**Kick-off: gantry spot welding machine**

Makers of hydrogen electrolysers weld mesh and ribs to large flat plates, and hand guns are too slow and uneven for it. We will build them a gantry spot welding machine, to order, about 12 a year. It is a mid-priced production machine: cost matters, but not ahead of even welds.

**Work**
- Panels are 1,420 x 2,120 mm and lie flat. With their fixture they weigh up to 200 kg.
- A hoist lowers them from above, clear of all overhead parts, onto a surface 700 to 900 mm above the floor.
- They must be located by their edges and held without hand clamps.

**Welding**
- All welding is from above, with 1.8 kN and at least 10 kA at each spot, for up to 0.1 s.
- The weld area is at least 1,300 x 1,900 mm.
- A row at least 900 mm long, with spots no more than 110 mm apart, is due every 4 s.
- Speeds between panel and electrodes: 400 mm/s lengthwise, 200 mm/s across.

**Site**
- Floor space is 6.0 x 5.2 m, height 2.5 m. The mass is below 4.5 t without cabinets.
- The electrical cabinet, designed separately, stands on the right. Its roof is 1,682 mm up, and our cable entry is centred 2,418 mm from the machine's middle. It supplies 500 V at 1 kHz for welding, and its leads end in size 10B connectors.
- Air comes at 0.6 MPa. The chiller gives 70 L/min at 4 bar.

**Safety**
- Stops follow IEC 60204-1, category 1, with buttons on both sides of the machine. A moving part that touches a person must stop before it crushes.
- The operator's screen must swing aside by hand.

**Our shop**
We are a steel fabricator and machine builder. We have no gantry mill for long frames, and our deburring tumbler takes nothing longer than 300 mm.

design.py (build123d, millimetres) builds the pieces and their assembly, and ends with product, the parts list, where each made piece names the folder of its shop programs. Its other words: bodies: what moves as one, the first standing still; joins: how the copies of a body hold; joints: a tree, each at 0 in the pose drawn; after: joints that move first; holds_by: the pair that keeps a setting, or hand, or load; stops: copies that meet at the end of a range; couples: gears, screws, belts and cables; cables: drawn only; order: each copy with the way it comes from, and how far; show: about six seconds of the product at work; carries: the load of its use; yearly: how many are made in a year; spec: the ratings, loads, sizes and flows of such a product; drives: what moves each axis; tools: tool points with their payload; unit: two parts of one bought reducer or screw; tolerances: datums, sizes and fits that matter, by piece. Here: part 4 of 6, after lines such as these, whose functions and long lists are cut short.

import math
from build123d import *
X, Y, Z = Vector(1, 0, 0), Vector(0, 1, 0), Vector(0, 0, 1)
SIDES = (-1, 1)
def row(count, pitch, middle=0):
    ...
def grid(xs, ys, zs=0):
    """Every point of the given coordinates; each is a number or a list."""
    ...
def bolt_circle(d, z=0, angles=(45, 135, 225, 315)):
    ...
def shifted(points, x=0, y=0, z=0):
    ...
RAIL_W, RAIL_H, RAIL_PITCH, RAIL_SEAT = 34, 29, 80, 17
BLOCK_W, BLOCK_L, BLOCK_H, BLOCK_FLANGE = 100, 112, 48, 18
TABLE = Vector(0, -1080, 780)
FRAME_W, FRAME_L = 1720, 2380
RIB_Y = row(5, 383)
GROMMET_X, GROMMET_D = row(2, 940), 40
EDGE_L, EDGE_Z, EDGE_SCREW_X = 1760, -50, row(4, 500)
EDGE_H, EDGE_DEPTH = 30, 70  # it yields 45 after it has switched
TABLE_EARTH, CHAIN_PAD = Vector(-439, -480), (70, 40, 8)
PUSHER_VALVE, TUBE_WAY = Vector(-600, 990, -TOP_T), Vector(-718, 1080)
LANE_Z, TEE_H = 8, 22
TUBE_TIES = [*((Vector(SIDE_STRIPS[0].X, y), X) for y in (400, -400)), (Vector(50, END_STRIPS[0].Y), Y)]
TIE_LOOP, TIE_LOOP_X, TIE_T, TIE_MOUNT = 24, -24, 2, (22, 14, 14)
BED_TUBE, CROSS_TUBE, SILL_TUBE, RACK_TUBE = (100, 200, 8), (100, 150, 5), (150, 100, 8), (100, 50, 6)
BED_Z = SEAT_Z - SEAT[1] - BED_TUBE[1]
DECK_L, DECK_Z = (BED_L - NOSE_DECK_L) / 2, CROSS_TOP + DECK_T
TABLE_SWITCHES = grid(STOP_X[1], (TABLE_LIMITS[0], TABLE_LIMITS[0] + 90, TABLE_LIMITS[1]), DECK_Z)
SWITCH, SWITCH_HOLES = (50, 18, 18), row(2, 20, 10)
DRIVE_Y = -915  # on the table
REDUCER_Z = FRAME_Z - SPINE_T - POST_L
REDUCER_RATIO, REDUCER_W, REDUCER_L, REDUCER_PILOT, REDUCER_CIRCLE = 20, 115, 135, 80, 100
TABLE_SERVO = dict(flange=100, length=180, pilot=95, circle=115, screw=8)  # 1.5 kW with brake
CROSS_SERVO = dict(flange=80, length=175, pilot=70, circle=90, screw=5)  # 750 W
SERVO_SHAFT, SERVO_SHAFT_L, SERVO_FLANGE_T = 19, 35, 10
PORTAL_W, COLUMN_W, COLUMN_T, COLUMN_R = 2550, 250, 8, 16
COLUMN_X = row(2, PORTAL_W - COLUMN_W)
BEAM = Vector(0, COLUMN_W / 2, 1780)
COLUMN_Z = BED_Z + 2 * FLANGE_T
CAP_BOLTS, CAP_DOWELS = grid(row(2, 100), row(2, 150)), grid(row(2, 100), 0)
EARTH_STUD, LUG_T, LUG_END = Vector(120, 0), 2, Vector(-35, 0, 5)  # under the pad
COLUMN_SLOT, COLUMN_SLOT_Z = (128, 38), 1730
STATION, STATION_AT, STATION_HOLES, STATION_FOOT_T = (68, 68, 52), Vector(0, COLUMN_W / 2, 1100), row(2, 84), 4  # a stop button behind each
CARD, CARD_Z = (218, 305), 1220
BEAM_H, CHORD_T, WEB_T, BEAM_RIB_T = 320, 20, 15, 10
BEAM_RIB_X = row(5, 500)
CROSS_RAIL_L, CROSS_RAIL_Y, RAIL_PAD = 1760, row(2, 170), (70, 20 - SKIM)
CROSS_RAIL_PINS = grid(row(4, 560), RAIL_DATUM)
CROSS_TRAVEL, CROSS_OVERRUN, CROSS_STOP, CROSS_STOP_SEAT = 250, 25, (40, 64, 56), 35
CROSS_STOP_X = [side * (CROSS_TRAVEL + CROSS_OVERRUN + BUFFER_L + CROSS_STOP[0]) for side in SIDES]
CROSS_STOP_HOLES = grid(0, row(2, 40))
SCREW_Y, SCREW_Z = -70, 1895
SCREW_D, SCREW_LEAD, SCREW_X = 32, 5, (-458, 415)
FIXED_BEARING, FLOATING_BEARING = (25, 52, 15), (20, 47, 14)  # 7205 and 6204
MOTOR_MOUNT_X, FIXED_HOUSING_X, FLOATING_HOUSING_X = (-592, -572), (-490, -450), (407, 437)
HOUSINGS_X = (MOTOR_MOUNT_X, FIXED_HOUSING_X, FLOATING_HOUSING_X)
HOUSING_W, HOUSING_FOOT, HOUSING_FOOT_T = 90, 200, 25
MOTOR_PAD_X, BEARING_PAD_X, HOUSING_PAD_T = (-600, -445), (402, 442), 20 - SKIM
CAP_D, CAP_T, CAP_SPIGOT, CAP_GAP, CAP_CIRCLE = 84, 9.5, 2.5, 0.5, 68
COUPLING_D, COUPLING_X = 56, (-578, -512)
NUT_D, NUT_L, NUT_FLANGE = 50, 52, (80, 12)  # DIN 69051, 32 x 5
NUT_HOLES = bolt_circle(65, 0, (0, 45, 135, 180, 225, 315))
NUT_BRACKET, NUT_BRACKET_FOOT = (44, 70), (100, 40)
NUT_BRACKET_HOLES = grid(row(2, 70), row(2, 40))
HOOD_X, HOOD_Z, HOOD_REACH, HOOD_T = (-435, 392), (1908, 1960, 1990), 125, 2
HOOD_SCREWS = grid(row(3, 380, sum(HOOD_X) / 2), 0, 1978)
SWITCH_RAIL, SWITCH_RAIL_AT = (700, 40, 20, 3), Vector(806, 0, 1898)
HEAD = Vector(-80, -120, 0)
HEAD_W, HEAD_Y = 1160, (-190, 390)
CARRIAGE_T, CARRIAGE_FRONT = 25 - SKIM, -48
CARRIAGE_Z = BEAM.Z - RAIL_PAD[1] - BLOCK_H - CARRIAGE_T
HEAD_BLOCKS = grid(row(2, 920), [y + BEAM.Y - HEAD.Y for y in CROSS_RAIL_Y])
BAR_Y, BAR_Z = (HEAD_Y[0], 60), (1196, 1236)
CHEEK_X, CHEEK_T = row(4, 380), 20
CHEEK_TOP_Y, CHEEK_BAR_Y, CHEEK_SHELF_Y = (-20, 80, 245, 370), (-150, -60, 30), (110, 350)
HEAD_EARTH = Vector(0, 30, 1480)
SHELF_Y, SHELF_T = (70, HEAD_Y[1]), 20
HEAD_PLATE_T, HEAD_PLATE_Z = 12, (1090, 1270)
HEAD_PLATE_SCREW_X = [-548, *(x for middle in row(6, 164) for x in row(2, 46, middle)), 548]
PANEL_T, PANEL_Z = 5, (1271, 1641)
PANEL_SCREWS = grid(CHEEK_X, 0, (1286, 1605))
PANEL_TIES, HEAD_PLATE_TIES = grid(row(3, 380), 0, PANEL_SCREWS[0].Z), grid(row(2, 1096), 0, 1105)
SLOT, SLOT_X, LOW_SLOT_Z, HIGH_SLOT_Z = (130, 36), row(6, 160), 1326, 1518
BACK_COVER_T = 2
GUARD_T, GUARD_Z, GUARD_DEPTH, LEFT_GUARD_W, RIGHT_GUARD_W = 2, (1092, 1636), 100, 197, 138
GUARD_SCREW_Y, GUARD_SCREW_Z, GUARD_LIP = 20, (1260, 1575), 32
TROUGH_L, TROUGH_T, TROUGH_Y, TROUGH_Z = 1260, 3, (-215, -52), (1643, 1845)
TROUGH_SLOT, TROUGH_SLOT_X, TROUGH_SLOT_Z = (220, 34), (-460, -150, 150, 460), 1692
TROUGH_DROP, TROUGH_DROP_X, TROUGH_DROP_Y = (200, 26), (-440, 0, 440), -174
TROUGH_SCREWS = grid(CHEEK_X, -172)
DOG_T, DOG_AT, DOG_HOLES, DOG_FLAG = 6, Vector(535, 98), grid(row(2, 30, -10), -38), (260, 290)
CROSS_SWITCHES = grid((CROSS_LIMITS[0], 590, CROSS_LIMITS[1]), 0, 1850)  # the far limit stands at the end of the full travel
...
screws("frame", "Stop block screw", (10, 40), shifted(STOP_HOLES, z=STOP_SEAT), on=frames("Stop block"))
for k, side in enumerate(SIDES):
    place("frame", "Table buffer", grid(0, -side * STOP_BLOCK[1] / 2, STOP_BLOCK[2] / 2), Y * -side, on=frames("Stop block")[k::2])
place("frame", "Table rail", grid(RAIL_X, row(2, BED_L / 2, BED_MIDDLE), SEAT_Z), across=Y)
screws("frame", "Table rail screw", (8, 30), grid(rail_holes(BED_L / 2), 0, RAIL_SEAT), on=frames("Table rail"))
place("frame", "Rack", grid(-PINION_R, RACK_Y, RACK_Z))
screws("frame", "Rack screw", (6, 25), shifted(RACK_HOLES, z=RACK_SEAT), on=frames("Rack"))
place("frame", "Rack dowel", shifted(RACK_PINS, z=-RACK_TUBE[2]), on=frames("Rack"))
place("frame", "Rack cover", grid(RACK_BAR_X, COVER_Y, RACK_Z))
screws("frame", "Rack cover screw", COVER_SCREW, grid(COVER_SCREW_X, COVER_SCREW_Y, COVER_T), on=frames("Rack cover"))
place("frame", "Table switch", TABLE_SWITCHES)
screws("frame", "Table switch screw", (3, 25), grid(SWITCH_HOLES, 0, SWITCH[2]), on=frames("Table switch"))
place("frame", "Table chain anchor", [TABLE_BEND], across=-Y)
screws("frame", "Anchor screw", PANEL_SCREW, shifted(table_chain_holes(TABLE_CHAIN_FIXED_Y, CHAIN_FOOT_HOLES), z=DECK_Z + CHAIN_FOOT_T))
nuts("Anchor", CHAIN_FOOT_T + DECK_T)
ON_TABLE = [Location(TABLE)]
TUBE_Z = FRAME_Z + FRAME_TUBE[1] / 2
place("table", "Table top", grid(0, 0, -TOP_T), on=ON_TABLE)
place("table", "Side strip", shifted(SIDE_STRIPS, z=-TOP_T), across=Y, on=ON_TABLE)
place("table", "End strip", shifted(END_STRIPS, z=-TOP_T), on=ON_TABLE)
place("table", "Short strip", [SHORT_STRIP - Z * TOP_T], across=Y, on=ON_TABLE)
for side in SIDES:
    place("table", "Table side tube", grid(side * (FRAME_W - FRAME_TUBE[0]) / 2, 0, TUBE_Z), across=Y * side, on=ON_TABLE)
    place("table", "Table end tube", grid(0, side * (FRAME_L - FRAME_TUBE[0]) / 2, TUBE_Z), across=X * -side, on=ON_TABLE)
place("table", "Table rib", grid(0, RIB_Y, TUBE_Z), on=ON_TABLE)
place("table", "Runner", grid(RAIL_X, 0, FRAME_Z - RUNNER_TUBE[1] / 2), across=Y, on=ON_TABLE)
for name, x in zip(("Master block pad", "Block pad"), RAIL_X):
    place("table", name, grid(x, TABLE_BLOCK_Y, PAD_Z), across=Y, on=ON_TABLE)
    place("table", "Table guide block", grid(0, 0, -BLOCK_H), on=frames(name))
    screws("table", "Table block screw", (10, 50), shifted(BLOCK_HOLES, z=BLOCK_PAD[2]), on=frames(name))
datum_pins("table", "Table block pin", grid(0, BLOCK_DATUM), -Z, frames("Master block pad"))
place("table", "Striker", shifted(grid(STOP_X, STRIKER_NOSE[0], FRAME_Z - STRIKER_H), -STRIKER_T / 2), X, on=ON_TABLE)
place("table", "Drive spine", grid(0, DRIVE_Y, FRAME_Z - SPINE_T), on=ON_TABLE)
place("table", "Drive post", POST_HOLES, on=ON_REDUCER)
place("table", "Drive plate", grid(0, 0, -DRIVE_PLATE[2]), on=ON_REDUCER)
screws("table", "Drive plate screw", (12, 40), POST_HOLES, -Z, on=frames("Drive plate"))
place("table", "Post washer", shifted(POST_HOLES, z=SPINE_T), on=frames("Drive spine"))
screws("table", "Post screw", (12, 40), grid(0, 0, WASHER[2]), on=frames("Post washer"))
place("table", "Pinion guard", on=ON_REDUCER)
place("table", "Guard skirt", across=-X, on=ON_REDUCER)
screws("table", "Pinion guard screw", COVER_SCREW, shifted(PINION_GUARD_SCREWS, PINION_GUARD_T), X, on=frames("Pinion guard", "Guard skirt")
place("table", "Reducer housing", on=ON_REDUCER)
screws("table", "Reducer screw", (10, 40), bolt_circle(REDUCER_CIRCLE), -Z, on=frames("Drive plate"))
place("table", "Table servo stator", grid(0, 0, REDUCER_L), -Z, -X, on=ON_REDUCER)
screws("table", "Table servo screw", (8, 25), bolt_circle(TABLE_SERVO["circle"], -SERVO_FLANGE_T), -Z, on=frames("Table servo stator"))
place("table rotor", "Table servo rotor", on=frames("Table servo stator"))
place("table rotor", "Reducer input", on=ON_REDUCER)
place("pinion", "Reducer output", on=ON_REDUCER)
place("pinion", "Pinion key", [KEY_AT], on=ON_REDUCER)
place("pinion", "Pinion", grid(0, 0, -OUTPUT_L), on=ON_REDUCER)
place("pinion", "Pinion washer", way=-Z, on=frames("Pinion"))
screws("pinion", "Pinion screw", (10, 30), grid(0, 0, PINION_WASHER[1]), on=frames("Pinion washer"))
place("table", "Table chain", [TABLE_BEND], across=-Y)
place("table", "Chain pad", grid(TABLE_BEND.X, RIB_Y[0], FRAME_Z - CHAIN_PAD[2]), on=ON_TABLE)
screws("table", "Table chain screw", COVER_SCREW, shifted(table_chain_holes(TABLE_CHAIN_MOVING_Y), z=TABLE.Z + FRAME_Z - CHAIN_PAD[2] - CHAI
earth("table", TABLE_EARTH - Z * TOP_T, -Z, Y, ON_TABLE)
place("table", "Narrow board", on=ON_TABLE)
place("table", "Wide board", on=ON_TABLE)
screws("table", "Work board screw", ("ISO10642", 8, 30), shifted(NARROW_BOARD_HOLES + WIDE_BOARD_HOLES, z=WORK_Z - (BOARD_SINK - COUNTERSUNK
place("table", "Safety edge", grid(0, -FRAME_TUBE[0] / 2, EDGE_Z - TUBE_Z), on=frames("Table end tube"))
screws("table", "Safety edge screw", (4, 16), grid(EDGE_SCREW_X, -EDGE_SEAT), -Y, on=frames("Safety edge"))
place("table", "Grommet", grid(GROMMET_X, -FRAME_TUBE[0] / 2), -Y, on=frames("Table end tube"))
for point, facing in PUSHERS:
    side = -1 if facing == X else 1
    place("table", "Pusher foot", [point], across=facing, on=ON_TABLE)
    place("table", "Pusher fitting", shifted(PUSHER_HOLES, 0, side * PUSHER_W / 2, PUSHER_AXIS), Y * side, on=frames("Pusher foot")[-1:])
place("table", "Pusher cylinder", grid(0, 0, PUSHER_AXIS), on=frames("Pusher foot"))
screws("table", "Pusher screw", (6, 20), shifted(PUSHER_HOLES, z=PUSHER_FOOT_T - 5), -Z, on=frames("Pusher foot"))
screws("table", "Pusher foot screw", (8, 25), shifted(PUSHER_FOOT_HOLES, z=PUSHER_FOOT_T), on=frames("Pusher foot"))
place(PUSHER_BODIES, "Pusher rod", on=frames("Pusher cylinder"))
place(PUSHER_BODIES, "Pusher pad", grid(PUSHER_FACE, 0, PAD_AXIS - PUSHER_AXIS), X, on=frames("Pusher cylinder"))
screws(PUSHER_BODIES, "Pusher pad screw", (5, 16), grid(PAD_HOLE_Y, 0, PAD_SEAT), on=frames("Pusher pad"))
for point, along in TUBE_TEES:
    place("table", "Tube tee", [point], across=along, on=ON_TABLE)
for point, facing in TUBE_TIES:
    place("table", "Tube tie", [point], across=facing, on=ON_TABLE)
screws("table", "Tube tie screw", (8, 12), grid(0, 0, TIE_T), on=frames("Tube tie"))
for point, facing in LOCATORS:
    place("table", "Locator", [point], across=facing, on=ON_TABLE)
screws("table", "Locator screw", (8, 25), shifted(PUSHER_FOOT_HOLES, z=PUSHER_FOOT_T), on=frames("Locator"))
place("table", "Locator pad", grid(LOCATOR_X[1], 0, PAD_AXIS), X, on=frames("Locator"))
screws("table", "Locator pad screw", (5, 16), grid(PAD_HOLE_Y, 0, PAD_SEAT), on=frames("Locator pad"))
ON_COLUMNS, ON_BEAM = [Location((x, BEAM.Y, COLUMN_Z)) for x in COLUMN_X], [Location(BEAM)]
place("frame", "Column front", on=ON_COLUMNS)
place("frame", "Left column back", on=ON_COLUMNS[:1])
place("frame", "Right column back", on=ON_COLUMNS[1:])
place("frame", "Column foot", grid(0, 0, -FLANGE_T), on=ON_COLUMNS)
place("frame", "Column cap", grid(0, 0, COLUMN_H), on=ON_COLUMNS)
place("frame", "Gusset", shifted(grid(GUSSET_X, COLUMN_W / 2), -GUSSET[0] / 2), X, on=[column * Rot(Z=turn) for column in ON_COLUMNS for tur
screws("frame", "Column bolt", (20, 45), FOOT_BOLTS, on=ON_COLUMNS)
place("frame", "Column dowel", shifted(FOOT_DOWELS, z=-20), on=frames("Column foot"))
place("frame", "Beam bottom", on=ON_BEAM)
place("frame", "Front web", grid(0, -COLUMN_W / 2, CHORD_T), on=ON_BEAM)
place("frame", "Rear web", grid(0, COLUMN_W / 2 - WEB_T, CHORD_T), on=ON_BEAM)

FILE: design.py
place("frame", "Beam rib", shifted(grid(BEAM_RIB_X, 0, CHORD_T), -BEAM_RIB_T / 2), X, on=ON_BEAM)
place("frame", "Beam end", shifted(grid(row(2, PORTAL_W - 30), 0, CHORD_T), -BEAM_RIB_T / 2), X, on=ON_BEAM)
place("frame", "Beam top", grid(0, 0, BEAM_H - CHORD_T), on=ON_BEAM)
for name, y in zip(("Master rail pad", "Rail pad"), CROSS_RAIL_Y):
    place("frame", name, grid(0, y), -Z, on=ON_BEAM)
datum_pins("frame", "Cross rail pin", shifted(CROSS_RAIL_PINS, z=RAIL_PAD[1]), Z, frames("Master rail pad"))
screws("frame", "Beam bolt", (20, 45), shifted(over_columns(CAP_BOLTS), z=CHORD_T), on=ON_BEAM)
place("frame", "Beam dowel", shifted(over_columns(CAP_DOWELS), z=-20), on=ON_BEAM)
place("frame", "Cross rail", grid(0, 0, RAIL_PAD[1]), on=frames("Master rail pad", "Rail pad"))
screws("frame", "Cross rail screw", (8, 30), grid(rail_holes(CROSS_RAIL_L), 0, RAIL_SEAT), on=frames("Cross rail"))
for side, x in zip(SIDES, CROSS_STOP_X):
    place("frame", "Cross stop", grid(x, 0), -Z, X * -side, on=ON_BEAM)
screws("frame", "Cross stop screw", (8, 50), shifted(CROSS_STOP_HOLES, z=CROSS_STOP_SEAT), on=frames("Cross stop"))
place("frame", "Cross buffer", grid(CROSS_STOP[0] / 2, 0, CROSS_BUFFER_H), X, on=frames("Cross stop"))
place("frame", "Card holder", grid(COLUMN_X[1], 0, CARD_Z))
place("frame", "Card", on=frames("Card holder"))
place("frame", "Web grommet", [CABLE_WAY, SERVO_WAY], -Y)
place("frame", "Stop station", [STATION_AT - Z * COLUMN_Z], Y, on=ON_COLUMNS)
place("frame", "Stop station button", grid(0, 0, STATION[2]), on=frames("Stop station"))
screws("frame", "Stop station screw", (4, 12), grid(0, STATION_HOLES, STATION_FOOT_T), on=frames("Stop station"))

# ---- Cross drive
ON_SCREW = [Location((0, SCREW_Y, SCREW_Z))]
BEARING_X = [SCREW_X[0] - k * FIXED_BEARING[2] for k in (1, 2)]
for name in ("Motor pad", "Bearing pad"):
    place("frame", name, grid(0, 0, SCREW_Z))
for name, ends in zip(("Motor mount", "Fixed housing", "Floating housing"), HOUSINGS_X):
    place("frame", name, grid(ends[0], 0), X, -Z, on=ON_SCREW)
screws("frame", "Housing screw", (10, 40), shifted(HOUSING_SCREWS_AT, y=-HOUSING_PAD_T - HOUSING_FOOT_T), -Y)
place("frame", "Housing dowel", shifted(HOUSING_DOWELS_AT, y=12 - HOUSING_PAD_T), -Y)
place("frame", "Cross servo stator", across=-X, on=frames("Motor mount"))
screws("frame", "Cross servo screw", (5, 20), bolt_circle(CROSS_SERVO["circle"], -SERVO_FLANGE_T), -Z, on=frames("Cross servo stator"))
place("frame", "Fixed bearing outer ring", grid(BEARING_X, 0), X, on=ON_SCREW)
place("frame", "Bearing cap", grid(0, 0, -CAP_T - CAP_GAP), on=frames("Fixed housing"))
screws("frame", "Bearing cap screw", (6, 20), bolt_circle(CAP_CIRCLE), -Z, on=frames("Bearing cap"))
place("frame", "Floating bearing outer ring", grid(SCREW_X[1], 0), X, on=ON_SCREW)
place("ball screw", "Ball screw", grid(SCREW_X[0], 0), X, on=ON_SCREW)
place("ball screw", "Fixed bearing inner ring", on=frames("Fixed bearing outer ring"))
place("ball screw", "Floating bearing inner ring", on=frames("Floating bearing outer ring"))
place("ball screw", "Circlip", grid(0, 0, FLOATING_BEARING[2] + 0.05), on=frames("Floating bearing outer ring"))
place("ball screw", "Bearing lock nut", grid(BEARING_X[1], 0), -X, on=ON_SCREW)
place("ball screw", "Bellows coupling", grid(COUPLING_X[0], 0), X, on=ON_SCREW)
place("ball screw", "Cross servo rotor", on=frames("Cross servo stator"))
place("frame", "Screw hood", grid(0, 0, SCREW_Z))
screws("frame", "Hood screw", COVER_SCREW, shifted(HOOD_SCREWS, y=-HOOD_T), -Y)
place("frame", "Switch channel", [SWITCH_RAIL_AT], -Y)
screws("frame", "Switch channel screw", COVER_SCREW, shifted(SWITCH_RAIL_SCREWS, y=-SWITCH_RAIL[3]), -Y)
place("frame", "Cross switch", CROSS_SWITCHES, -Y, Z)
screws("frame", "Cross switch screw", (3, 25), grid(SWITCH_HOLES, 0, SWITCH[2]), on=frames("Cross switch"))

# ---- Chains, duct and pipes
place("frame", "Chain bracket", grid(CHAIN_BRACKET_X, 0, CHAIN_BRACKET_Z))
screws("frame", "Chain bracket screw", (6, 20), shifted(CHAIN_BRACKET_SCREWS, y=-CHAIN_BRACKET_T), -Y)
for name, x, facing, links in (("Left", LEFT_BEND_X, X, LEFT_LINKS), ("Right", RIGHT_BEND_X, -X, RIGHT_LINKS)):
    place("frame", f"{name} chain", grid(x, CHAIN_Y, CHAIN_Z - BEAM_CHAIN_R), across=facing)
    place("head", f"{name} chain run", on=frames(f"{name} chain"))
    for side in SIDES:
        pins = chain_pins(BEAM_CHAIN[0], BEAM_CHAIN_R, links[0], 0)[:-3]
        place("frame", f"{name} chain pin", [Vector(u, side * BEAM_CHAIN[2] / 2, w) for u, w in pins], Y * side, on=frames(f"{name} chain"))
screws("frame", "Chain end screw", ("ISO7380", 6, 20), [Vector(0, CHAIN_Y + p.Y, CHAIN_FOOT_T) for p in CHAIN_END_HOLES], on=frames("Chain bracket"))
nuts("Chain end", CHAIN_FOOT_T + CHAIN_BRACKET_T)
place("frame", "Duct", grid(DUCT_X[0], DUCT_Y[0], DUCT_Z[0]))
place("frame", "Duct stay", grid(STAY_X, 0, STAY_Z))
screws("frame", "Duct stay screw", (10, 25), shifted(STAY_SCREWS, y=-STAY_T), -Y)
earth("frame", DUCT_EARTH, X, Z, frames("Duct stay")[1:])
place("frame", "Edge trim", [DUCT_DROP_AT])
place("frame", "Lid strap", grid(STRAP_X, sum(DUCT_Y) / 2, DUCT_Z[1] - STRAP[1]), across=Y)
place("frame", "Duct lid", grid(DUCT_X[1], DUCT_Y[0], DUCT_Z[1]))
screws("frame", "Lid screw", ("ISO7380", 5, 8), grid(0, 0, STRAP[1] + DUCT_T), on=frames("Lid strap"))
place("frame", "Drop leg", grid(DUCT_X[1], LEG_Y[0], LEG_Z))
place("frame", "Leg wall", way=X, on=frames("Drop leg"))
place("frame", "Connector plate", grid(LEG_W / 2, LEG_L / 2, -SOCKET_PLATE_T), on=frames("Drop leg"))
place("frame", "Power plate", [POWER_PLATE_AT + X * SOCKET_PLATE_T], -X, Z, on=frames("Drop leg"))
place("frame", "Cabinet socket", grid(0, SOCKET_Y), on=frames("Power plate", "Connector plate"))
screws("frame", "Socket screw", (4, 12), shifted(SOCKET_HOLES, z=-4), -Z, on=frames("Cabinet socket"))
for point in CABINET_EARTHS:
    earth("frame", point + Z * SOCKET_PLATE_T, Z, X, frames("Connector plate"))
earth("frame", MAIN_EARTH, -Z, X, frames("Connector plate"))
tie_mounts("frame", "Leg", 10, LEG_TIES, -X, DUCT_T)
place("frame", "Pipe bracket", [PIPE_BRACKET])
screws("frame", "Pipe bracket screw", COVER_SCREW, shifted(PIPE_BRACKET_HOLES, y=-PIPE_BRACKET_T), -Y)
place("frame", "Water pipe", WATER_PIPES)
place("frame", "Pipe hose tail", shifted(WATER_PIPES, PIPE_TAIL), X)
place("frame", "Air pipe", [AIR_PIPE])
place("frame", "Strainer", [AIR_PIPE])
place("frame", "Pipe ear", [Vector(p.X, p.Y, PIPE_BRACKET_Z) for p in (*WATER_PIPES, AIR_PIPE)])
screws("frame", "Pipe ear screw", (5, 10), shifted(PIPE_EAR_HOLES, z=-PIPE_BRACKET_T), -Z, on=frames("Pipe ear"))
BALL_VALVES = [Vector(p.X, p.Y + PIPE_RUN - PIPE_THREAD[2] + 2, PIPE_TOP) for p in (*WATER_PIPES, AIR_PIPE)]
place("frame", "Ball valve", BALL_VALVES)
for valve, (cock, (facing, _)) in zip(BALL_VALVES, LEVERS.items()):
    place(cock, "Ball valve lever", [valve + BALL_VALVE_STEM], across=facing)
place("frame", "Water valve", [SOLENOID])
place("frame", "Water valve coil", [SOLENOID])
screws("frame", "Water valve screw", (6, 20), shifted(SOLENOID_HOLES, z=6), on=frames("Water valve"))

# ---- Head
ON_HEAD, PANEL_Y = [Location(HEAD)], HEAD_Y[0] - PANEL_T
place("head", "Carriage plate", grid(0, 0, CARRIAGE_Z), on=ON_HEAD)
ON_CARRIAGE = [frame * Pos(Z=CARRIAGE_T) for frame in frames("Carriage plate")]
place("head", "Cross guide block", shifted(HEAD_BLOCKS, z=BLOCK_H), -Z, on=ON_CARRIAGE)
screws("head", "Cross block screw", (10, 40), HEAD_BLOCK_HOLES, -Z, on=frames("Carriage plate"))
datum_pins("head", "Cross block pin", HEAD_BLOCK_PINS, Z, ON_CARRIAGE)
place("head", "Head striker", [HEAD_STRIKER_AT], on=ON_CARRIAGE)
screws("head", "Head striker screw", (8, 50), shifted(CROSS_STOP_HOLES, z=CROSS_STOP_SEAT), on=frames("Head striker"))
place("head", "Nut bracket", [NUT_BRACKET_AT], on=ON_CARRIAGE)

screws("head", "Nut bracket screw", (10, 40), shifted(NUT_BRACKET_HOLES, z=-CARRIAGE_T), -Z, on=frames("Nut bracket"))
place("head", "Ball nut", grid(NUT_BRACKET[0] / 2, 0, NUT_HEIGHT), X, Z, on=frames("Nut bracket"))
screws("head", "Ball nut screw", (8, 25), shifted(NUT_HOLES, z=NUT_FLANGE[1]), on=frames("Ball nut"))
place("head", "Switch dog", [DOG_AT], on=ON_CARRIAGE)
screws("head", "Switch dog screw", PANEL_SCREW, shifted(DOG_HOLES, z=DOG_T), on=frames("Switch dog"))
place("head", "Cheek", grid(CHEEK_X, 0, BAR_Z[1]), on=ON_HEAD)
screws("head", "Cheek screw", (10, 45), grid(CHEEK_X, CHEEK_TOP_Y), on=ON_CARRIAGE)
earth("head", HEAD_EARTH + X * HEAD_W / 2, X, -Z, ON_HEAD)
place("head", "Gun bar", grid(0, 0, BAR_Z[0]), on=ON_HEAD)
screws("head", "Gun bar screw", (10, 60), grid(CHEEK_X, CHEEK_BAR_Y), -Z, on=frames("Gun bar"))
place("head", "Transformer shelf", grid(0, 0, BAR_Z[1] - SHELF_T), on=ON_HEAD)
screws("head", "Shelf screw", (10, 40), grid(CHEEK_X, CHEEK_SHELF_Y), -Z, on=frames("Transformer shelf"))
place("head", "Weld transformer", grid(TRANSFORMER_X, TRANSFORMER_Y, BAR_Z[1]), on=ON_HEAD)
screws("head", "Transformer screw", (10, 30), shifted(TRANSFORMER_HOLES, z=TRANSFORMER_FOOT_T), on=frames("Weld transformer"))
place("head", "Busbar stand-off", at_busbars([STAND_OFF]), -Z, on=frames("Transformer shelf"))
for x in TRANSFORMER_X:
    place("head", "Busbar", grid(x, 0, TERMINAL_Z), -Z, -X, on=ON_HEAD)
    place("head", "Busbar", grid(x, 0, BUSBAR_Z), on=ON_HEAD)
screws("head", "Terminal screw", ("DIN6900", 10, 30), shifted(at_busbars(TERMINAL_HOLES), z=BUSBAR_Z), -Z, on=ON_HEAD)
screws("head", "Stand-off screw", ("DIN6900", 8, 30), shifted(at_busbars([STAND_OFF]), z=BUSBAR_Z), -Z, on=ON_HEAD)
place("head", "Head plate", grid(0, HEAD_Y[0], HEAD_PLATE_Z[0]), on=ON_HEAD)
screws("head", "Head plate screw", (8, 25), grid(HEAD_PLATE_SCREW_X, HEAD_Y[0] - HEAD_PLATE_T, sum(BAR_Z) / 2), -Y, on=ON_HEAD)
place("head", "Valve panel", grid(0, HEAD_Y[0], PANEL_Z[0]), on=ON_HEAD)
screws("head", "Valve panel screw", PANEL_SCREW, shifted(PANEL_SCREWS, y=PANEL_Y), -Y, on=ON_HEAD)
tie_mounts("head", "Panel", 12, shifted(PANEL_TIES, y=PANEL_Y), -Y, PANEL_T, ON_HEAD)
tie_mounts("head", "Plate", 20, shifted(HEAD_PLATE_TIES, y=HEAD_Y[0] - HEAD_PLATE_T), -Y, HEAD_PLATE_T, ON_HEAD)
place("head", "Panel grommet", [BUS_WAY + Y * PANEL_Y], -Y, on=ON_HEAD)
place("head", "Back cover", grid(0, HEAD_Y[1] + BACK_COVER_T, BAR_Z[1]), on=ON_HEAD)
screws("head", "Back cover screw", COVER_SCREW, shifted(PANEL_SCREWS, y=HEAD_Y[1] + BACK_COVER_T), Y, on=ON_HEAD)
for name, side in (("Left guard", -1), ("Right guard", 1)):
    place("head", name, grid(side * HEAD_W / 2, PANEL_Y, GUARD_Z[0]), on=ON_HEAD)
    screws("head", "Guard screw", COVER_SCREW, grid(side * (HEAD_W / 2 + GUARD_T), PANEL_Y + GUARD_SCREW_Y, GUARD_SCREW_Z), X * side, on=ON_HEAD)
place("head", "Chain trough", grid(0, 0, TROUGH_Z[0]), on=ON_HEAD)
screws("head", "Trough screw", COVER_SCREW, shifted(TROUGH_SCREWS, z=TROUGH_T), on=frames("Chain trough"))
screws("head", "Chain run screw", PANEL_SCREW, shifted(TROUGH_CHAIN_HOLES, z=TROUGH_T + CHAIN_FOOT_T), on=frames("Chain trough"))
nuts("Chain run", CHAIN_FOOT_T + TROUGH_T)

place("head", "Manifold tube", grid(0, MANIFOLD_Y[0], MANIFOLD_Z), on=ON_HEAD)
place("head", "Manifold tube", grid(0, MANIFOLD_Y[1], MANIFOLD_Z), across=-X, on=ON_HEAD)
place("head", "Manifold inlet", grid(-MANIFOLD_L / 2, MANIFOLD_Y, MANIFOLD_Z), -X, on=ON_HEAD)
place("head", "Manifold end", grid(MANIFOLD_L / 2, MANIFOLD_Y, MANIFOLD_Z), X, on=ON_HEAD)
place("head", "Manifold tab", grid(TAB_X, HEAD_Y[0] - HEAD_PLATE_T, TAB_Z), -Y, on=ON_HEAD)
place("head", "Manifold hanger", grid(TAB_X, HEAD_Y[0] - HEAD_PLATE_T, TAB_Z), on=ON_HEAD)
screws("head", "Manifold screw", (6, 20), grid(0, TAB_HOLE, TAB[2] + HANGER_T), on=frames("Manifold tab"))
WATER_TAPS, BRANCHES = ([Vector(x, y, MANIFOLD_Z - MANIFOLD_TUBE[1] / 2) for y, side in zip(MANIFOLD_Y, (1, -1)) for x in sorted(side * x for x in xs)] for xs in (TAP_X, BRANCH_X))
MANIFOLD_END_X = MANIFOLD_L / 2 + MANIFOLD_END_T
place("head", "Water tap", WATER_TAPS, -Z, on=ON_HEAD)
place("head", "Flow tee", grid(-MANIFOLD_END_X, MANIFOLD_Y[0], MANIFOLD_Z), -X, Z, on=ON_HEAD)
place("head", "Flow switch", on=frames("Flow tee"))
place("head", "Hose tail", grid(-MANIFOLD_END_X, MANIFOLD_Y[1], MANIFOLD_Z), -X, Z, on=ON_HEAD)
place("head", "Manifold barb", BRANCHES, -Z, on=ON_HEAD)

place("head", "Upper valve base", UPPER_BANKS, on=ON_HEAD)
place("head", "Lower valve base", [LOWER_BANK], on=ON_HEAD)
place("table", "Pusher valve base", [PUSHER_VALVE], Y, -X, on=ON_TABLE)
VALVE_BANKS = {"Upper": UPPER_VALVES, "Lower": LOWER_VALVES, "Pusher": PUSHER_VALVES}
for name, valves in VALVE_BANKS.items():
    body = BODY_OF[f"{name} valve base-1"]
    place(body, f"{name} solenoid valve", grid(row(valves, VALVE_PITCH), 0), on=frames(f"{name} valve base"))
    place(body, f"{name} valve coil", on=frames(f"{name} solenoid valve"))
    for base in frames(f"{name} valve base"):
        for side in SIDES:
            place(body, f"{name} silencer", grid(side * bank_length(valves) / 2, -VALVE_BASE[0] / 2, row(2, 42)), X * side, on=[base])
    screws(body, f"{name} base screw", (5, 30 if name == "Lower" else 35), shifted(bank_holes(valves), y=-VALVE_BASE[0]), -Y, on=frames(f"{name} valve base"))
place("table", "Pusher regulator", [PUSHER_REGULATOR_AT], on=frames("Pusher valve base"))
for name, spares in SPARE_VALVES.items():
    place("head", f"{name} outlet plug", VALVE_PORTS, -Y, on=[frames(f"{name} solenoid valve")[k] for k in spares])
nuts("Upper base", VALVE_BASE[0] + TROUGH_T)
place("head", "Air spacer", [AIR_UNIT], on=ON_HEAD)
ON_AIR_LINE = [frame * Pos(Y=AIR_UNIT_OFF) for frame in frames("Air spacer")]
place("head", "Filter regulator", grid(FILTER_X, 0), on=ON_AIR_LINE)
place("head", "Lubricator", grid(OILER_X, 0), on=ON_AIR_LINE)
place("head", "Drain bowl", grid((FILTER_X, OILER_X), 0, -125), on=ON_AIR_LINE)
place("head", "Precision regulator", grid(REGULATOR_X, 0), on=frames("Air spacer"))
place("head", "Air tee", on=ON_AIR_LINE)
place("head", "Pressure gauge", [Vector(FILTER_X, 4 - AIR_BODY_W / 2, -3), *grid(REGULATOR_X, -30, (2, 56))], -Y, on=ON_AIR_LINE)
screws("head", "Air unit screw", (5, 16), shifted(AIR_UNIT_HOLES, y=-AIR_BRACKET_T), -Y, on=frames("Air spacer"))
nuts("Air unit", AIR_BRACKET_T + GUARD_T, 2)
place("head", "Board spacer", BOARD_SPACERS, -Y, on=ON_HEAD)
place("head", "Valve board", [BOARD_AT - Y * SPACER_L], -Y, on=ON_HEAD)
screws("head", "Valve board screw", (3, 6), shifted(BOARD_HOLES, z=BOARD[2]), on=frames("Valve board"))

# ---- Guns
GUN_BODIES, ON_GUNS = [f"gun {k + 1}" for k in range(GUNS)], [Location(HEAD + X * x) for x in GUN_X]
place("head", "Weld cylinder", grid(0, 0, BAR_Z[1]), on=ON_GUNS)
REED = Vector(0, CYLINDER_W / 2 - 2, CHAMBER_Z[1] + GUN_STROKE + 5)
place("head", "Reed switch", [REED], on=frames("Weld cylinder"))
place("head", "Rod guide", grid(0, 0, BAR_Z[0]), on=ON_GUNS)
screws("head", "Cylinder screw", (8, 70), shifted(CYLINDER_HOLES, z=-GUIDE_FLANGE[1]), -Z, on=frames("Rod guide"))
place("head", "Guide bush", grid(0, 0, SCRAPER[1] - GUIDE_L), on=frames("Rod guide"))
place("head", "Rod scraper", grid(0, 0, -GUIDE_L), on=frames("Rod guide"))
place(GUN_BODIES, "Piston rod", on=frames("Weld cylinder"))
place(GUN_BODIES, "Follower", grid(0, 0, FOLLOWER_Z), on=ON_GUNS)
place(GUN_BODIES, "Disc spring stack", grid(0, 0, SPRING_SEAT), on=frames("Follower"))
place(GUN_BODIES, "Retaining screw", grid(0, 0, RETAINER_SEAT), -Z, on=frames("Follower"))
place("head", "Pin bush", [GUIDE_PIN_AT + Z * (BAR_Z[0] + PIN_BUSH[1])], -Z, on=ON_GUNS)
place(GUN_BODIES, "Guide pin", [GUIDE_PIN_AT], on=frames("Follower"))
screws(GUN_BODIES, "Follower set screw", ("ISO4026", 6, 12), grid(GUIDE_PIN_AT.X, FOLLOWER_Y[0], FOLLOWER_H / 2), -Y, on=frames("Follower"))
place(GUN_BODIES, "Insulating sleeve", shifted(FOLLOWER_HOLES, z=FOLLOWER_SEAT), on=frames("Follower"))
screws(GUN_BODIES, "Follower screw", ("DIN6900", 6, 50), shifted(FOLLOWER_HOLES, z=FOLLOWER_SEAT + SLEEVE_FLANGE[1]), on=frames("Follower"))
place(GUN_BODIES, "Rod insulator", grid(0, 0, -INSULATOR_T), on=frames("Follower"))
place(GUN_BODIES, "Clamp block", grid(0, 0, CLAMP_Z), on=ON_GUNS)
screws(GUN_BODIES, "Clamp screw", (8, 40), grid(CLAMP_SCREW_X, CLAMP_Y[0], CLAMP_T / 2), -Y, on=frames("Clamp block"))
place(GUN_BODIES, "Electrode holder", grid(0, 0, HOLDER_Z), on=ON_GUNS)
place(GUN_BODIES, "Water tube", grid(0, 0, WATER_TUBE_TOP), -Z, on=frames("Electrode holder"))
place(GUN_BODIES, "Holder barb", grid(0, -PORT_FLAT, PORT_Z), -Y, on=frames("Electrode holder"))
place(GUN_BODIES, "Electrode tip", grid(0, 0, TIP_Z), on=ON_GUNS)
place(GUN_BODIES, "Shunt end", on=frames("Clamp block"))
place("head", "Shunt end", grid(0, 0, BUSBAR_Z), on=ON_GUNS)
screws(GUN_BODIES + ["head"] * GUNS, "Shunt screw", ("DIN6900", 8, 25), shifted(SHUNT_HOLES, z=-SHUNT_T), -Z, on=frames("Shunt end"))

# ---- Pendant
place("frame", "Wall joint", [WALL_JOINT])
screws("frame", "Wall joint screw", (8, 20), shifted(WALL_JOINT_HOLES, -12), -X, on=frames("Wall joint"))
place("pendant", "Wall joint swivel", [PIVOT], across=-X)
place("pendant", "Pendant arm", [PIVOT + Vector(-ARM_SOCKET[0] - 0.5, 0, ARM_RISE)], -X)
place("pendant", "Box elbow", [PIVOT - Vector(ARM_L, 0, PENDANT_DROP)])
for name, x, length in zip(("Arm pin screw", "Arm set screw"), ARM_SCREW_X, (12, 8)):
    screws("pendant", name, ("ISO4026", 6, length), shifted(grid((-x, x - ARM_L), 0, ARM_RISE - ARM_D / 2 - 8), *PIVOT), -Z)
ON_BOX = [frame * Pos(Z=-PENDANT[2] / 2) * Rot(Z=PENDANT_TURN) for frame in frames("Box elbow")]
ON_FACE, ON_DOOR = ([frame * Pos(Y=side * PENDANT[1] / 2) for frame in ON_BOX] for side in (1, -1))
place("pendant", "Pendant box", on=ON_BOX)
place("pendant", "Roof plate", grid(0, 0, PENDANT[2] / 2 - PENDANT_T - ROOF_T), on=ON_BOX)
screws("pendant", "Elbow screw", (6, 20), ELBOW_HOLES, -Z, on=frames("Roof plate"))
for side in SIDES:
    place("pendant", "Pendant handle", grid(side * PENDANT[0] / 2, HANDLE_Y), across=X * side, on=ON_BOX)
place("pendant", "Handle backing", grid(-PENDANT_T, 0), -X, on=frames("Pendant handle"))
screws("pendant", "Handle screw", PANEL_SCREW, grid(0, row(2, HANDLE_L), HANDLE_BACKING[2]), on=frames("Handle backing"))
place("pendant", "Touch panel", on=ON_FACE)
screws("pendant", "Touch panel screw", (4, 8), shifted(SCREEN_HOLES, y=-PENDANT_T), -Y, on=ON_FACE)
place("pendant", "Emergency stop button", BUTTONS[:1], Y, on=ON_FACE)
place("pendant", "Push button", BUTTONS[1:], Y, on=ON_FACE)
place("pendant", "Contact block", shifted(BUTTONS, y=-PENDANT_T), -Y, on=ON_FACE)
place("door", "Pendant door", on=ON_DOOR)
place("door", "Door lock", [LOCK - Y * DOOR_T], -Y, on=ON_DOOR)
place("door", "Lock ring nut", [LOCK], Y, on=ON_DOOR)
place("lock", "Lock insert", on=frames("Door lock"))
place("lock", "Lock cam", grid(0, 0, CAM_SEAT), -Z, on=frames("Door lock"))
screws("lock", "Cam screw", ("DIN6900", 6, 12), grid(0, 0, CAM_T), on=frames("Lock cam"))
place("pendant", "Door hinge", shifted(grid(PENDANT[0] / 2, 0, HINGE_Z), *KNUCKLE), on=ON_DOOR)
place("door", "Hinge leaf", on=frames("Door hinge"))
screws("door", "Door screw", HINGE_SCREW, shifted(HINGE_ON_DOOR, y=-DOOR_T - 4), -Y, on=ON_DOOR)
screws("pendant", "Hinge screw", HINGE_SCREW, shifted(HINGE_ON_BOX, 4), X, on=ON_BOX)
place("door", "Door nut", HINGE_ON_DOOR, Y, on=ON_DOOR)
place("pendant", "Hinge nut", shifted(HINGE_ON_BOX, -PENDANT_T), -X, on=ON_BOX)


# ======== Cables and hoses

CABLES = []
BLACK, BLUE, RED, GREEN, ORANGE_SHEATH = "black rubber", "#2a6fe0 plastic", "#b3123f plastic", "#3f9a35 plastic", "#e8611c plastic"


def on(body, *corners, origin=Vector()):
    """Corners of a run that is fast to a body; a fourth number is the radius of its bend."""
    return [(body, origin + Vector(*tuple(corner)[:3]), *tuple(corner)[3:]) for corner in corners]


def on_head(*corners):
    return on("head", *corners, origin=HEAD)


def on_table(*corners):
    return on("table", *corners, origin=TABLE)


def cable(d, finish, *runs):
    """Each corner is rounded to six diameters, or to as much as its legs allow."""
    corners = sum(runs, [])
    legs = [b[1] - a[1] for a, b in zip(corners, corners[1:])]
    wanted = [0, *((corner[2:] or [6 * d])[0] * math.tan(math.radians(a.get_angle(b)) / 2) for corner, a, b in zip(corners[1:], legs, legs[1:])), 0]
    room = [1, *(leg.length / max(a + b, leg.length) for leg, a, b in zip(legs, wanted, wanted[1:])), 1]
    cuts, through = [cut * min(before, after) for cut, before, after in zip(wanted, room, room[1:])], []
    for k, leg in enumerate(legs):
        for (body, corner, *_), cut in ((corners[k], cuts[k]), (corners[k + 1], -cuts[k + 1])):
            point = corner + leg.normalized() * cut
            if not through or (point - through[-1][1]).length > 0.5:
                through.append([body, point, leg.normalized()])
    CABLES.append({"d": d, "finish": finish, "through": through})


def up_the_leg(start, way, end):
    """Up the drop leg and along the duct."""
    turn = start + way
    return on("frame", start, turn, (turn.X, *tuple(end)[1:]), end)


def from_cabinet(source, pin, end):
    """From a socket, given by its number, or from an earth lug's end."""
    if isinstance(source, Vector):
        return up_the_leg(source, X * -30, end)
    socket = Plane(frames("Cabinet socket")[source])
    return up_the_leg(socket.from_local_coords((pin, 0, 15)), socket.z_dir * 65, end)


def beam_chain(side, y, inward=0):
    r = BEAM_CHAIN_R - inward
    x = LEFT_BEND_X + r if side < 0 else RIGHT_BEND_X - r
    return on("frame", (x, y, CHAIN_Z - inward, r), (x, y, RUN_Z + inward, r))


def duct_drop(k):
    return DUCT_DROP_AT + Vector(20 - 5 * k, 10 * (k % 5) - 20, 12 + 10 * (k // 5))


def down_column(source, k, lane, y, level=None):
    """Out of the duct, in at the right column's slot, and down to a level or between the sills."""
    drop, x = duct_drop(k), COLUMN_X[1] - lane
    return from_cabinet(source, 30 - 4 * k, drop) + on("frame", (drop.X, drop.Y, 1880), (x, -80, 1830), (x, -80, COLUMN_SLOT_Z), (x, y, COLUMN_SLOT_Z), (x, y, level or SILL_GAP_Z + lane, 45))


def table_chain(lane):
    x, r, riser = TABLE_BEND.X + lane, TABLE_CHAIN_R, DECK_WAY_AT.X + lane
    return on("frame", (riser, BEAM.Y, SILL_GAP_Z + lane), (riser, BEAM.Y, TABLE_BEND.Z - r, 50), (x, TABLE_CHAIN_FIXED_Y + CHAIN_END + 50, TABLE_BEND.Z - r),
              *((x, TABLE_BEND.Y - r, TABLE_BEND.Z + side * r, r) for side in SIDES))

def through_beam(socket, k, dx, dz):
    """From the duct into the beam, and through its ribs."""
    x, y, level = CABLE_WAY.X + dx, DUCT_Y[0] + 8 + 6 * k, BEAM.Z + BEAM_H / 2 + 30 + dz
    return from_cabinet(socket, 5 * k, (x + 130, y, CHAIN_Z + 20)) + on("frame", (x, y, CABLE_WAY.Z + dz), (x, 50, CABLE_WAY.Z + dz), (x, BEAM.Y + dx, level)), BEAM.Y + dx, level


def to_board(k, plug):
    """From behind the valve panel out by its fourth upper slot to a plug of the board."""
    x, z = SLOT_X[3] + 16 + 4 * (k % 10), HIGH_SLOT_Z - 8 + 8 * (k // 10)
    return on_head((x, -140, z), (x, plug.Y - 35, z), plug - Y * 35, plug)


def board_plug(point):
    return BOARD_AT + Vector(point.X, -SPACER_L - BOARD[2], point.Y)


RUN_Z, SILL_GAP_Z = CHAIN_Z - 2 * BEAM_CHAIN_R, BED_Z - SILL_TUBE[1] / 2
UNDER_TABLE, CHAIN_EXIT = TABLE_BEND.Z + TABLE_CHAIN_R - TABLE.Z, RIB_Y[0] + 130
MOTORS, CONTROL, SAFETY = 3, 4, 5  # the sockets under the leg

# ---- Weld power
for k, (x, lane, aside) in enumerate(zip(TRANSFORMER_X, row(3, 18, CHAIN_Y - 5), (35, -35, 0))):
    y, plug = lane - HEAD.Y, TRANSFORMER_PLUG + Vector(x + 35, TRANSFORMER_Y, BAR_Z[1])
    passing = [plug + Vector(230, aside), plug + X * 70] if aside else []
    cable(18, ORANGE_SHEATH, from_cabinet(k, 0, (DUCT_X[0], lane, CHAIN_Z)), beam_chain(1, lane), on_head((685, y, RUN_Z), (685, y, plug.Z), (685, plug.Y + aside, plug.Z), *passing, plug))
for gun, middle in zip(GUN_BODIES, GUN_X):
    low, high = (z - SHUNT_ROPE / 2 - 1 for z in (CLAMP_Z, BUSBAR_Z))
    r = (high - low) / 2
    back = SHUNT_Y[1] + SHUNT_SLACK + r
    for x in row(3, SHUNT_ROPE + 2, middle):
        cable(SHUNT_ROPE, "copper", on_head((x, SHUNT_Y[1], high), (x, back, high, r)), on(gun, (x, back, low, r), (x, SHUNT_Y[1], low), origin=HEAD))

# ---- Protective earth: no plug and no guide's ball carries it
FRAME_LUG, TABLE_LUG, DUCT_LUG, *BAR_LUGS, HEAD_LUG = ((lug * Pos(LUG_END)).position for lug in frames("Earth lug"))
EARTH_D, EARTH_LANE, EARTH_LAYER, EARTH_DROP = 7, TABLE_EARTH.X - TABLE_BEND.X, 14, duct_drop(12)
cable(EARTH_D, GREEN, down_column(BAR_LUGS[0], 10, 20, BEAM.Y + 16), on("frame", FRAME_LUG - Vector(45, 0, 20), FRAME_LUG))
cable(EARTH_D, GREEN, down_column(BAR_LUGS[2], 11, EARTH_LANE, BEAM.Y), table_chain(EARTH_LANE), on_table(*grid(TABLE_EARTH.X, TABLE_EARTH.Y - 90, (UNDER_TABLE, TABLE_LUG.Z - TABLE.Z)), TABLE_LUG - TABLE))
cable(EARTH_D, GREEN, from_cabinet(BAR_LUGS[3], 0, EARTH_DROP), on("frame", (EARTH_DROP.X, EARTH_DROP.Y, DUCT_LUG.Z - 45), DUCT_LUG - Z * 45, DUCT_LUG))
cable(EARTH_D, GREEN, from_cabinet(BAR_LUGS[1], 0, (DUCT_X[0], CHAIN_Y + 4, CHAIN_Z - EARTH_LAYER)), beam_chain(1, CHAIN_Y + 4, EARTH_LAYER),
      on_head(*grid(665, CHAIN_Y + 4 - HEAD.Y, (RUN_Z + EARTH_LAYER, 1590))), on("head", HEAD_LUG + Z * 55, HEAD_LUG))

# ---- Servos, switches and safety edges
for k, (d, socket, back) in enumerate(((12, MOTORS, 55), (8, CONTROL, 15))):
    lane, turn = 30 - 16 * k, CHAIN_EXIT + 16 * k
    plug = Vector(-TABLE_SERVO["flange"] / 2 - 12, DRIVE_Y, REDUCER_Z + REDUCER_L + TABLE_SERVO["length"] - back)
    cable(d, BLACK, down_column(socket, k, lane, BEAM.Y), table_chain(lane),
          on_table((TABLE_BEND.X + lane, turn, UNDER_TABLE), *grid(lane - 220, (turn, DRIVE_Y), UNDER_TABLE), (lane - 220, DRIVE_Y, plug.Z), plug))
    (run, y, level), x = through_beam(socket, 4 + k, 7 - 16 * k, -6 + 4 * k), SERVO_WAY.X + 7 - 16 * k
    plug = Vector(MOTOR_MOUNT_X[0] - CROSS_SERVO["length"] + back, SCREW_Y, SCREW_Z + CROSS_SERVO["flange"] / 2 + 12)
    cable(d - 2, BLACK, run, on("frame", (x, y, level), *grid(x, (55, SCREW_Y), SERVO_WAY.Z), plug))
for k, switch in enumerate(TABLE_SWITCHES):
    lane, y, x, z = 10 * k, BEAM.Y - 16, switch.X + SWITCH[0], DECK_Z + SWITCH[2] - 4
    along = [(x + lane, y, SILL_GAP_Z + lane), *grid(x + lane, (y, switch.Y), BED_Z + 17)] if k < 2 else [(x, y, SILL_GAP_Z + lane)]
    cable(4, BLACK, down_column(CONTROL, 4 + k, lane, y), on("frame", *along, (x, switch.Y, z), (switch.X + SWITCH[0] / 2, switch.Y, z)))
for k, switch in enumerate(CROSS_SWITCHES):
    drop, y, z = duct_drop(7 + k), -SWITCH[2] / 2, switch.Z + 15
    along = [(1050, -30 - 5 * k, z + 15), (switch.X + 120, -30 - 5 * k, z + 15), (switch.X + 35, -25, z)] if k < 2 else [(drop.X, y, z)]
    cable(4, BLACK, from_cabinet(CONTROL, 8 * k - 20, drop), on("frame", (drop.X, drop.Y, z), *along, (switch.X + SWITCH[1] / 2, y, z)))
EDGE_Y, EDGE_FOOT, EDGE_LEAD_X = FRAME_L / 2 + 22, EDGE_Z - EDGE_H / 2, 30 - EDGE_L / 2
for side, k, lane in ((-1, 2, -2), (1, 13, -8)):
    under = grid(-590, (CHAIN_EXIT, -850), UNDER_TABLE + 15) if side < 0 else grid(GROMMET_X[0], 900, UNDER_TABLE)
    cable(5, BLACK, down_column(SAFETY, k, lane, BEAM.Y), table_chain(lane),
          on_table((TABLE_BEND.X + lane, CHAIN_EXIT, UNDER_TABLE), *under, *grid(GROMMET_X[0], (side * 1030, side * EDGE_Y), TUBE_Z), *grid(EDGE_LEAD_X, side * EDGE_Y, (EDGE_FOOT - 20, EDGE_FOOT))))
LEFT_STATION, RIGHT_STATION = (station.position for station in frames("Stop station"))
run, y, level = through_beam(SAFETY, 3, 0, 12)
cable(5, BLACK, run, on("frame", *grid(COLUMN_X[0] + 12, y, (level, STATION_AT.Z)), LEFT_STATION))
cable(5, BLACK, down_column(SAFETY, 14, 0, BEAM.Y + 40, STATION_AT.Z), on("frame", RIGHT_STATION))

# ---- Pendant and water valve
for k, (d, socket, side, end) in enumerate(((8, CONTROL, -1, Vector(0, -36, SCREEN_Z)), (6, SAFETY, 1, BUTTONS[0] - Y * (PENDANT_T + 45)))):
    (run, y, level), arm_y = through_beam(socket, k, 4 * side, 5), PIVOT.Y + 4 * side
    inside = [(ON_FACE[0] * Pos(p)).position for p in (Vector(end.X, -100, end.Z + 70), Vector(end.X, -100, end.Z), end)]
    cable(d, BLACK, run, on("frame", (COLUMN_X[0], y, level), (COLUMN_X[0], y, 1720), (COLUMN_X[0], arm_y, WALL_JOINT.Z), (PIVOT.X, arm_y, WALL_JOINT.Z)),
          on("pendant", *grid((PIVOT.X, PIVOT.X - ARM_L), arm_y, PIVOT.Z + ARM_RISE), (PIVOT.X - ARM_L, arm_y, PIVOT.Z - PENDANT_DROP), *inside))
for button in BUTTONS[1:]:
    cable(4, BLACK, on("pendant", *((ON_FACE[0] * Pos(0.9 * button.X, y, z)).position for y, z in ((-36, -30), (-75, -30), (-75, button.Z), (-PENDANT_T - 45, button.Z)))))
run, y, level = through_beam(CONTROL, 2, -3, -8)
TOP_WAY = Vector(COLUMN_X[0], BEAM.Y) + CAP_DOWELS[1]
cable(5, BLACK, run, on("frame", (TOP_WAY.X, y, level), (TOP_WAY.X, y, SOLENOID.Z + 12), (SOLENOID.X, y, SOLENOID.Z + 4), (SOLENOID.X, y, SOLENOID.Z + 90), SOLENOID + Vector(0, -20, 90)))

# ---- Valve board
BUS_LANE = CHAIN_Y + 28
cable(8, GREEN, from_cabinet(CONTROL, -8, (DUCT_X[0], BUS_LANE, CHAIN_Z)), beam_chain(1, BUS_LANE),
      on_head(*grid(675, BUS_LANE - HEAD.Y, (RUN_Z, 1580)), (BUS_WAY.X, -90, 1580), BUS_WAY - Y * 160, BUS_WAY - Y * 228, (290, -228, 1480), (170, -228, 1490), board_plug(BUS_PLUG) - Y * 60, board_plug(BUS_PLUG)))
COILS = [(coil * Pos(COIL_LEAD)).position - HEAD for coil in frames("Upper valve coil", "Lower valve coil")]
for k, (lead, plug) in enumerate(zip(COILS, map(board_plug, COIL_PLUGS))):
    if k < 2 * UPPER_VALVES:
        cable(4, BLACK, on_head(lead, lead - Z * 22, plug - Y * 25, plug))
    else:
        x = math.copysign(SLOT_X[3], lead.X) + lead.X / 5
        cable(4, BLACK, on_head(lead, lead - Z * 25, *grid(x, (PANEL_Y - 12, -140), LOW_SLOT_Z - 8)), to_board(k - 2 * UPPER_VALVES, plug))
for k, x in enumerate(GUN_X):
    lead = REED + Vector(x, 4, BAR_Z[1] + 14)
    cable(3, BLACK, on_head(lead, *grid(x, (lead.Y, -65), BAR_Z[1] + CYLINDER_L + 19)), to_board(LOWER_VALVES + k, board_plug(SENSOR_PLUGS[k])))
FLOW_LEAD, PRESSURE_LEAD = Vector(32 - MANIFOLD_END_X, MANIFOLD_Y[0], MANIFOLD_Z + 75), AIR_UNIT + Vector(-28, AIR_UNIT_OFF, 60)
cable(5, BLACK, on_head(FLOW_LEAD, FLOW_LEAD + X * 30, (-370, -225, 1170), (-385, -225, 1260), *grid(-360, (-225, -140), LOW_SLOT_Z)), to_board(LOWER_VALVES + GUNS, board_plug(SENSOR_PLUGS[GUNS])))
cable(5, BLACK, on_head(PRESSURE_LEAD, PRESSURE_LEAD - X * 25, *grid((480, 360), -212, 1520), board_plug(SENSOR_PLUGS[-1]) - Y * 45, board_plug(SENSOR_PLUGS[-1])))

# ---- Air
TROUGH_HOSE = Vector(0, TROUGH_Y[0] + 28, 1780)
cable(16, BLACK, on("frame", AIR_PIPE + STRAINER_TAILS[0]), beam_chain(-1, CHAIN_Y),
      on_head((-640, CHAIN_Y - HEAD.Y, RUN_Z), TROUGH_HOSE - X * 640, TROUGH_HOSE + X * 660, AIR_UNIT + AIR_INLET + Z * 130, AIR_UNIT + AIR_INLET))
UPPER_PORTS, LOWER_PORTS = ([[(valve * Pos(port)).position - HEAD for port in VALVE_PORTS] for k, valve in enumerate(frames(f"{bank} solenoid valve")) if k not in spares] for bank, spares in SPARE_VALVES.items())
for k, x in enumerate(GUN_X):
    side, j = (-1, k) if x < 0 else (1, GUNS - 1 - k)
    cylinder = grid(x, -CYLINDER_W / 2 - THROTTLE_L, [BAR_Z[1] + z for z in CYLINDER_PORT_Z])
    for n, port in enumerate(LOWER_PORTS[k]):
        tie, slot, level, y = -135 + 8 * k, SLOT_X[2 + side] - 20 - side * (9 * j - 22), HIGH_SLOT_Z + 6 - 12 * n, -145 + 20 * n + 2 * j
        cable(8, (BLUE, BLACK)[n or k % 3 > 0], on_head(port, port - Y * (50 - 12 * n), ((port.X + 3 * tie) / 4, -305 + 10 * n, 1510), (tie, -305 + 10 * n, 1610 - 10 * n), (tie, -230, 1610 - 10 * n),
                                                        *grid(slot, (-230, y), level), (x, y, 1440), (x, y, cylinder[n].Z), cylinder[n]))
    for n, port in enumerate(UPPER_PORTS[k]):
        slot, level, drop, y = side * (450 + 12 * j), TROUGH_SLOT_Z - 6 + 12 * n, TROUGH_DROP_Y - 4 + 10 * n, -110 + 15 * n + 2 * j
        cable(8, BLUE, on_head(port, port - Y * (32 + 10 * n), (side * 360, -285 - 8 * j, 1660 + 18 * n - 3 * j), *grid(slot, (-255, drop), level), (slot, drop, 1610),
                               (slot, y, 1575), (x, y, 1550), (x, y, cylinder[2 + n].Z), cylinder[2 + n]))
for side in SIDES:  # a tie round each fan of tubes
    cable(3, BLACK, on_head(*((side * 355, y, z) for y, z in ((TROUGH_Y[0], 1660), (-275, 1660), (-332, 1637), (-332, 1671), (-277, 1694), (-277, 1665), (TROUGH_Y[0], 1665)))))
for side, tee, slot in zip(SIDES, TEE_X, (365, 282)):
    outlet, inlet = AIR_UNIT + Vector(tee, AIR_UNIT_OFF, -56), LOWER_BANK + Vector(side * (bank_length(LOWER_VALVES) / 2 + 22), -VALVE_BASE[0] / 2)
    x = inlet.X + side * 42
    cable(10, BLUE, on_head(outlet, (slot, outlet.Y, LOW_SLOT_Z), (slot, -120, LOW_SLOT_Z), *grid(x, (-120, -240), LOW_SLOT_Z), (x, inlet.Y, inlet.Z), inlet))
    outlet, inlet = AIR_UNIT + Vector(4, AIR_UNIT_OFF + 5 * side, -70), UPPER_BANKS[side > 0] + Vector(side * (bank_length(UPPER_VALVES) / 2 + 22), -VALVE_BASE[0] / 2)
    cable(10, BLUE, on_head(outlet, outlet - Z * 45, (570, -218 + 5 * side, 1310), *grid(425 + 10 * side, (-218 + 5 * side, -140), LOW_SLOT_Z), (side * 400, -140, 1500), *grid(side * 400, TROUGH_DROP_Y, (1590, TROUGH_SLOT_Z)),
                            (side * 400, -270, TROUGH_SLOT_Z), inlet + X * side * 45, inlet))
PUSHER_INLET = (frames("Pusher regulator")[0] * Pos(X=-PUSHER_REGULATOR_L)).position - TABLE
cable(10, BLUE, on("frame", AIR_PIPE + STRAINER_TAILS[1], AIR_WAY + Y * (BEAM.Y - 15), *grid(COLUMN_X[0], BEAM.Y - 15, (AIR_WAY.Z, SILL_GAP_Z - 16))), table_chain(-16),
      on_table((TABLE_BEND.X - 16, CHAIN_EXIT, UNDER_TABLE), *grid(TABLE_BEND.X, PUSHER_INLET.Y, (UNDER_TABLE, PUSHER_INLET.Z)), PUSHER_INLET))
for coil, k, lane in zip(frames("Pusher valve coil"), (3, 15), (-24, -30)):
    lead = (coil * Pos(COIL_LEAD)).position - TABLE
    cable(5, BLACK, down_column(CONTROL, k, lane, BEAM.Y), table_chain(lane), on_table((TABLE_BEND.X + lane, CHAIN_EXIT, UNDER_TABLE), *grid(lead.X, lead.Y - 40, (UNDER_TABLE, lead.Z)), lead))


def to_table_top(valve, n):
    """From a pusher valve's outlet up through the table."""
    port, riser = (frames("Pusher solenoid valve")[valve] * Pos(VALVE_PORTS[n])).position - TABLE, TUBE_WAY + Vector(6 - 12 * valve, 12 * n - 6)
    drop = Z * (65 - 12 * valve)
    return port, port - drop, riser + Z * port.Z - drop, riser + Z * 70


def through_side_tie(k, lane, n, z):
    tie = TUBE_TIES[k][0]
    return (lane, tie.Y + 140, LANE_Z), *grid(tie.X + TIE_LOOP_X + 12 * n - 6, (tie.Y + 30, tie.Y - 30), z), (lane, tie.Y - 280, LANE_Z, 300)
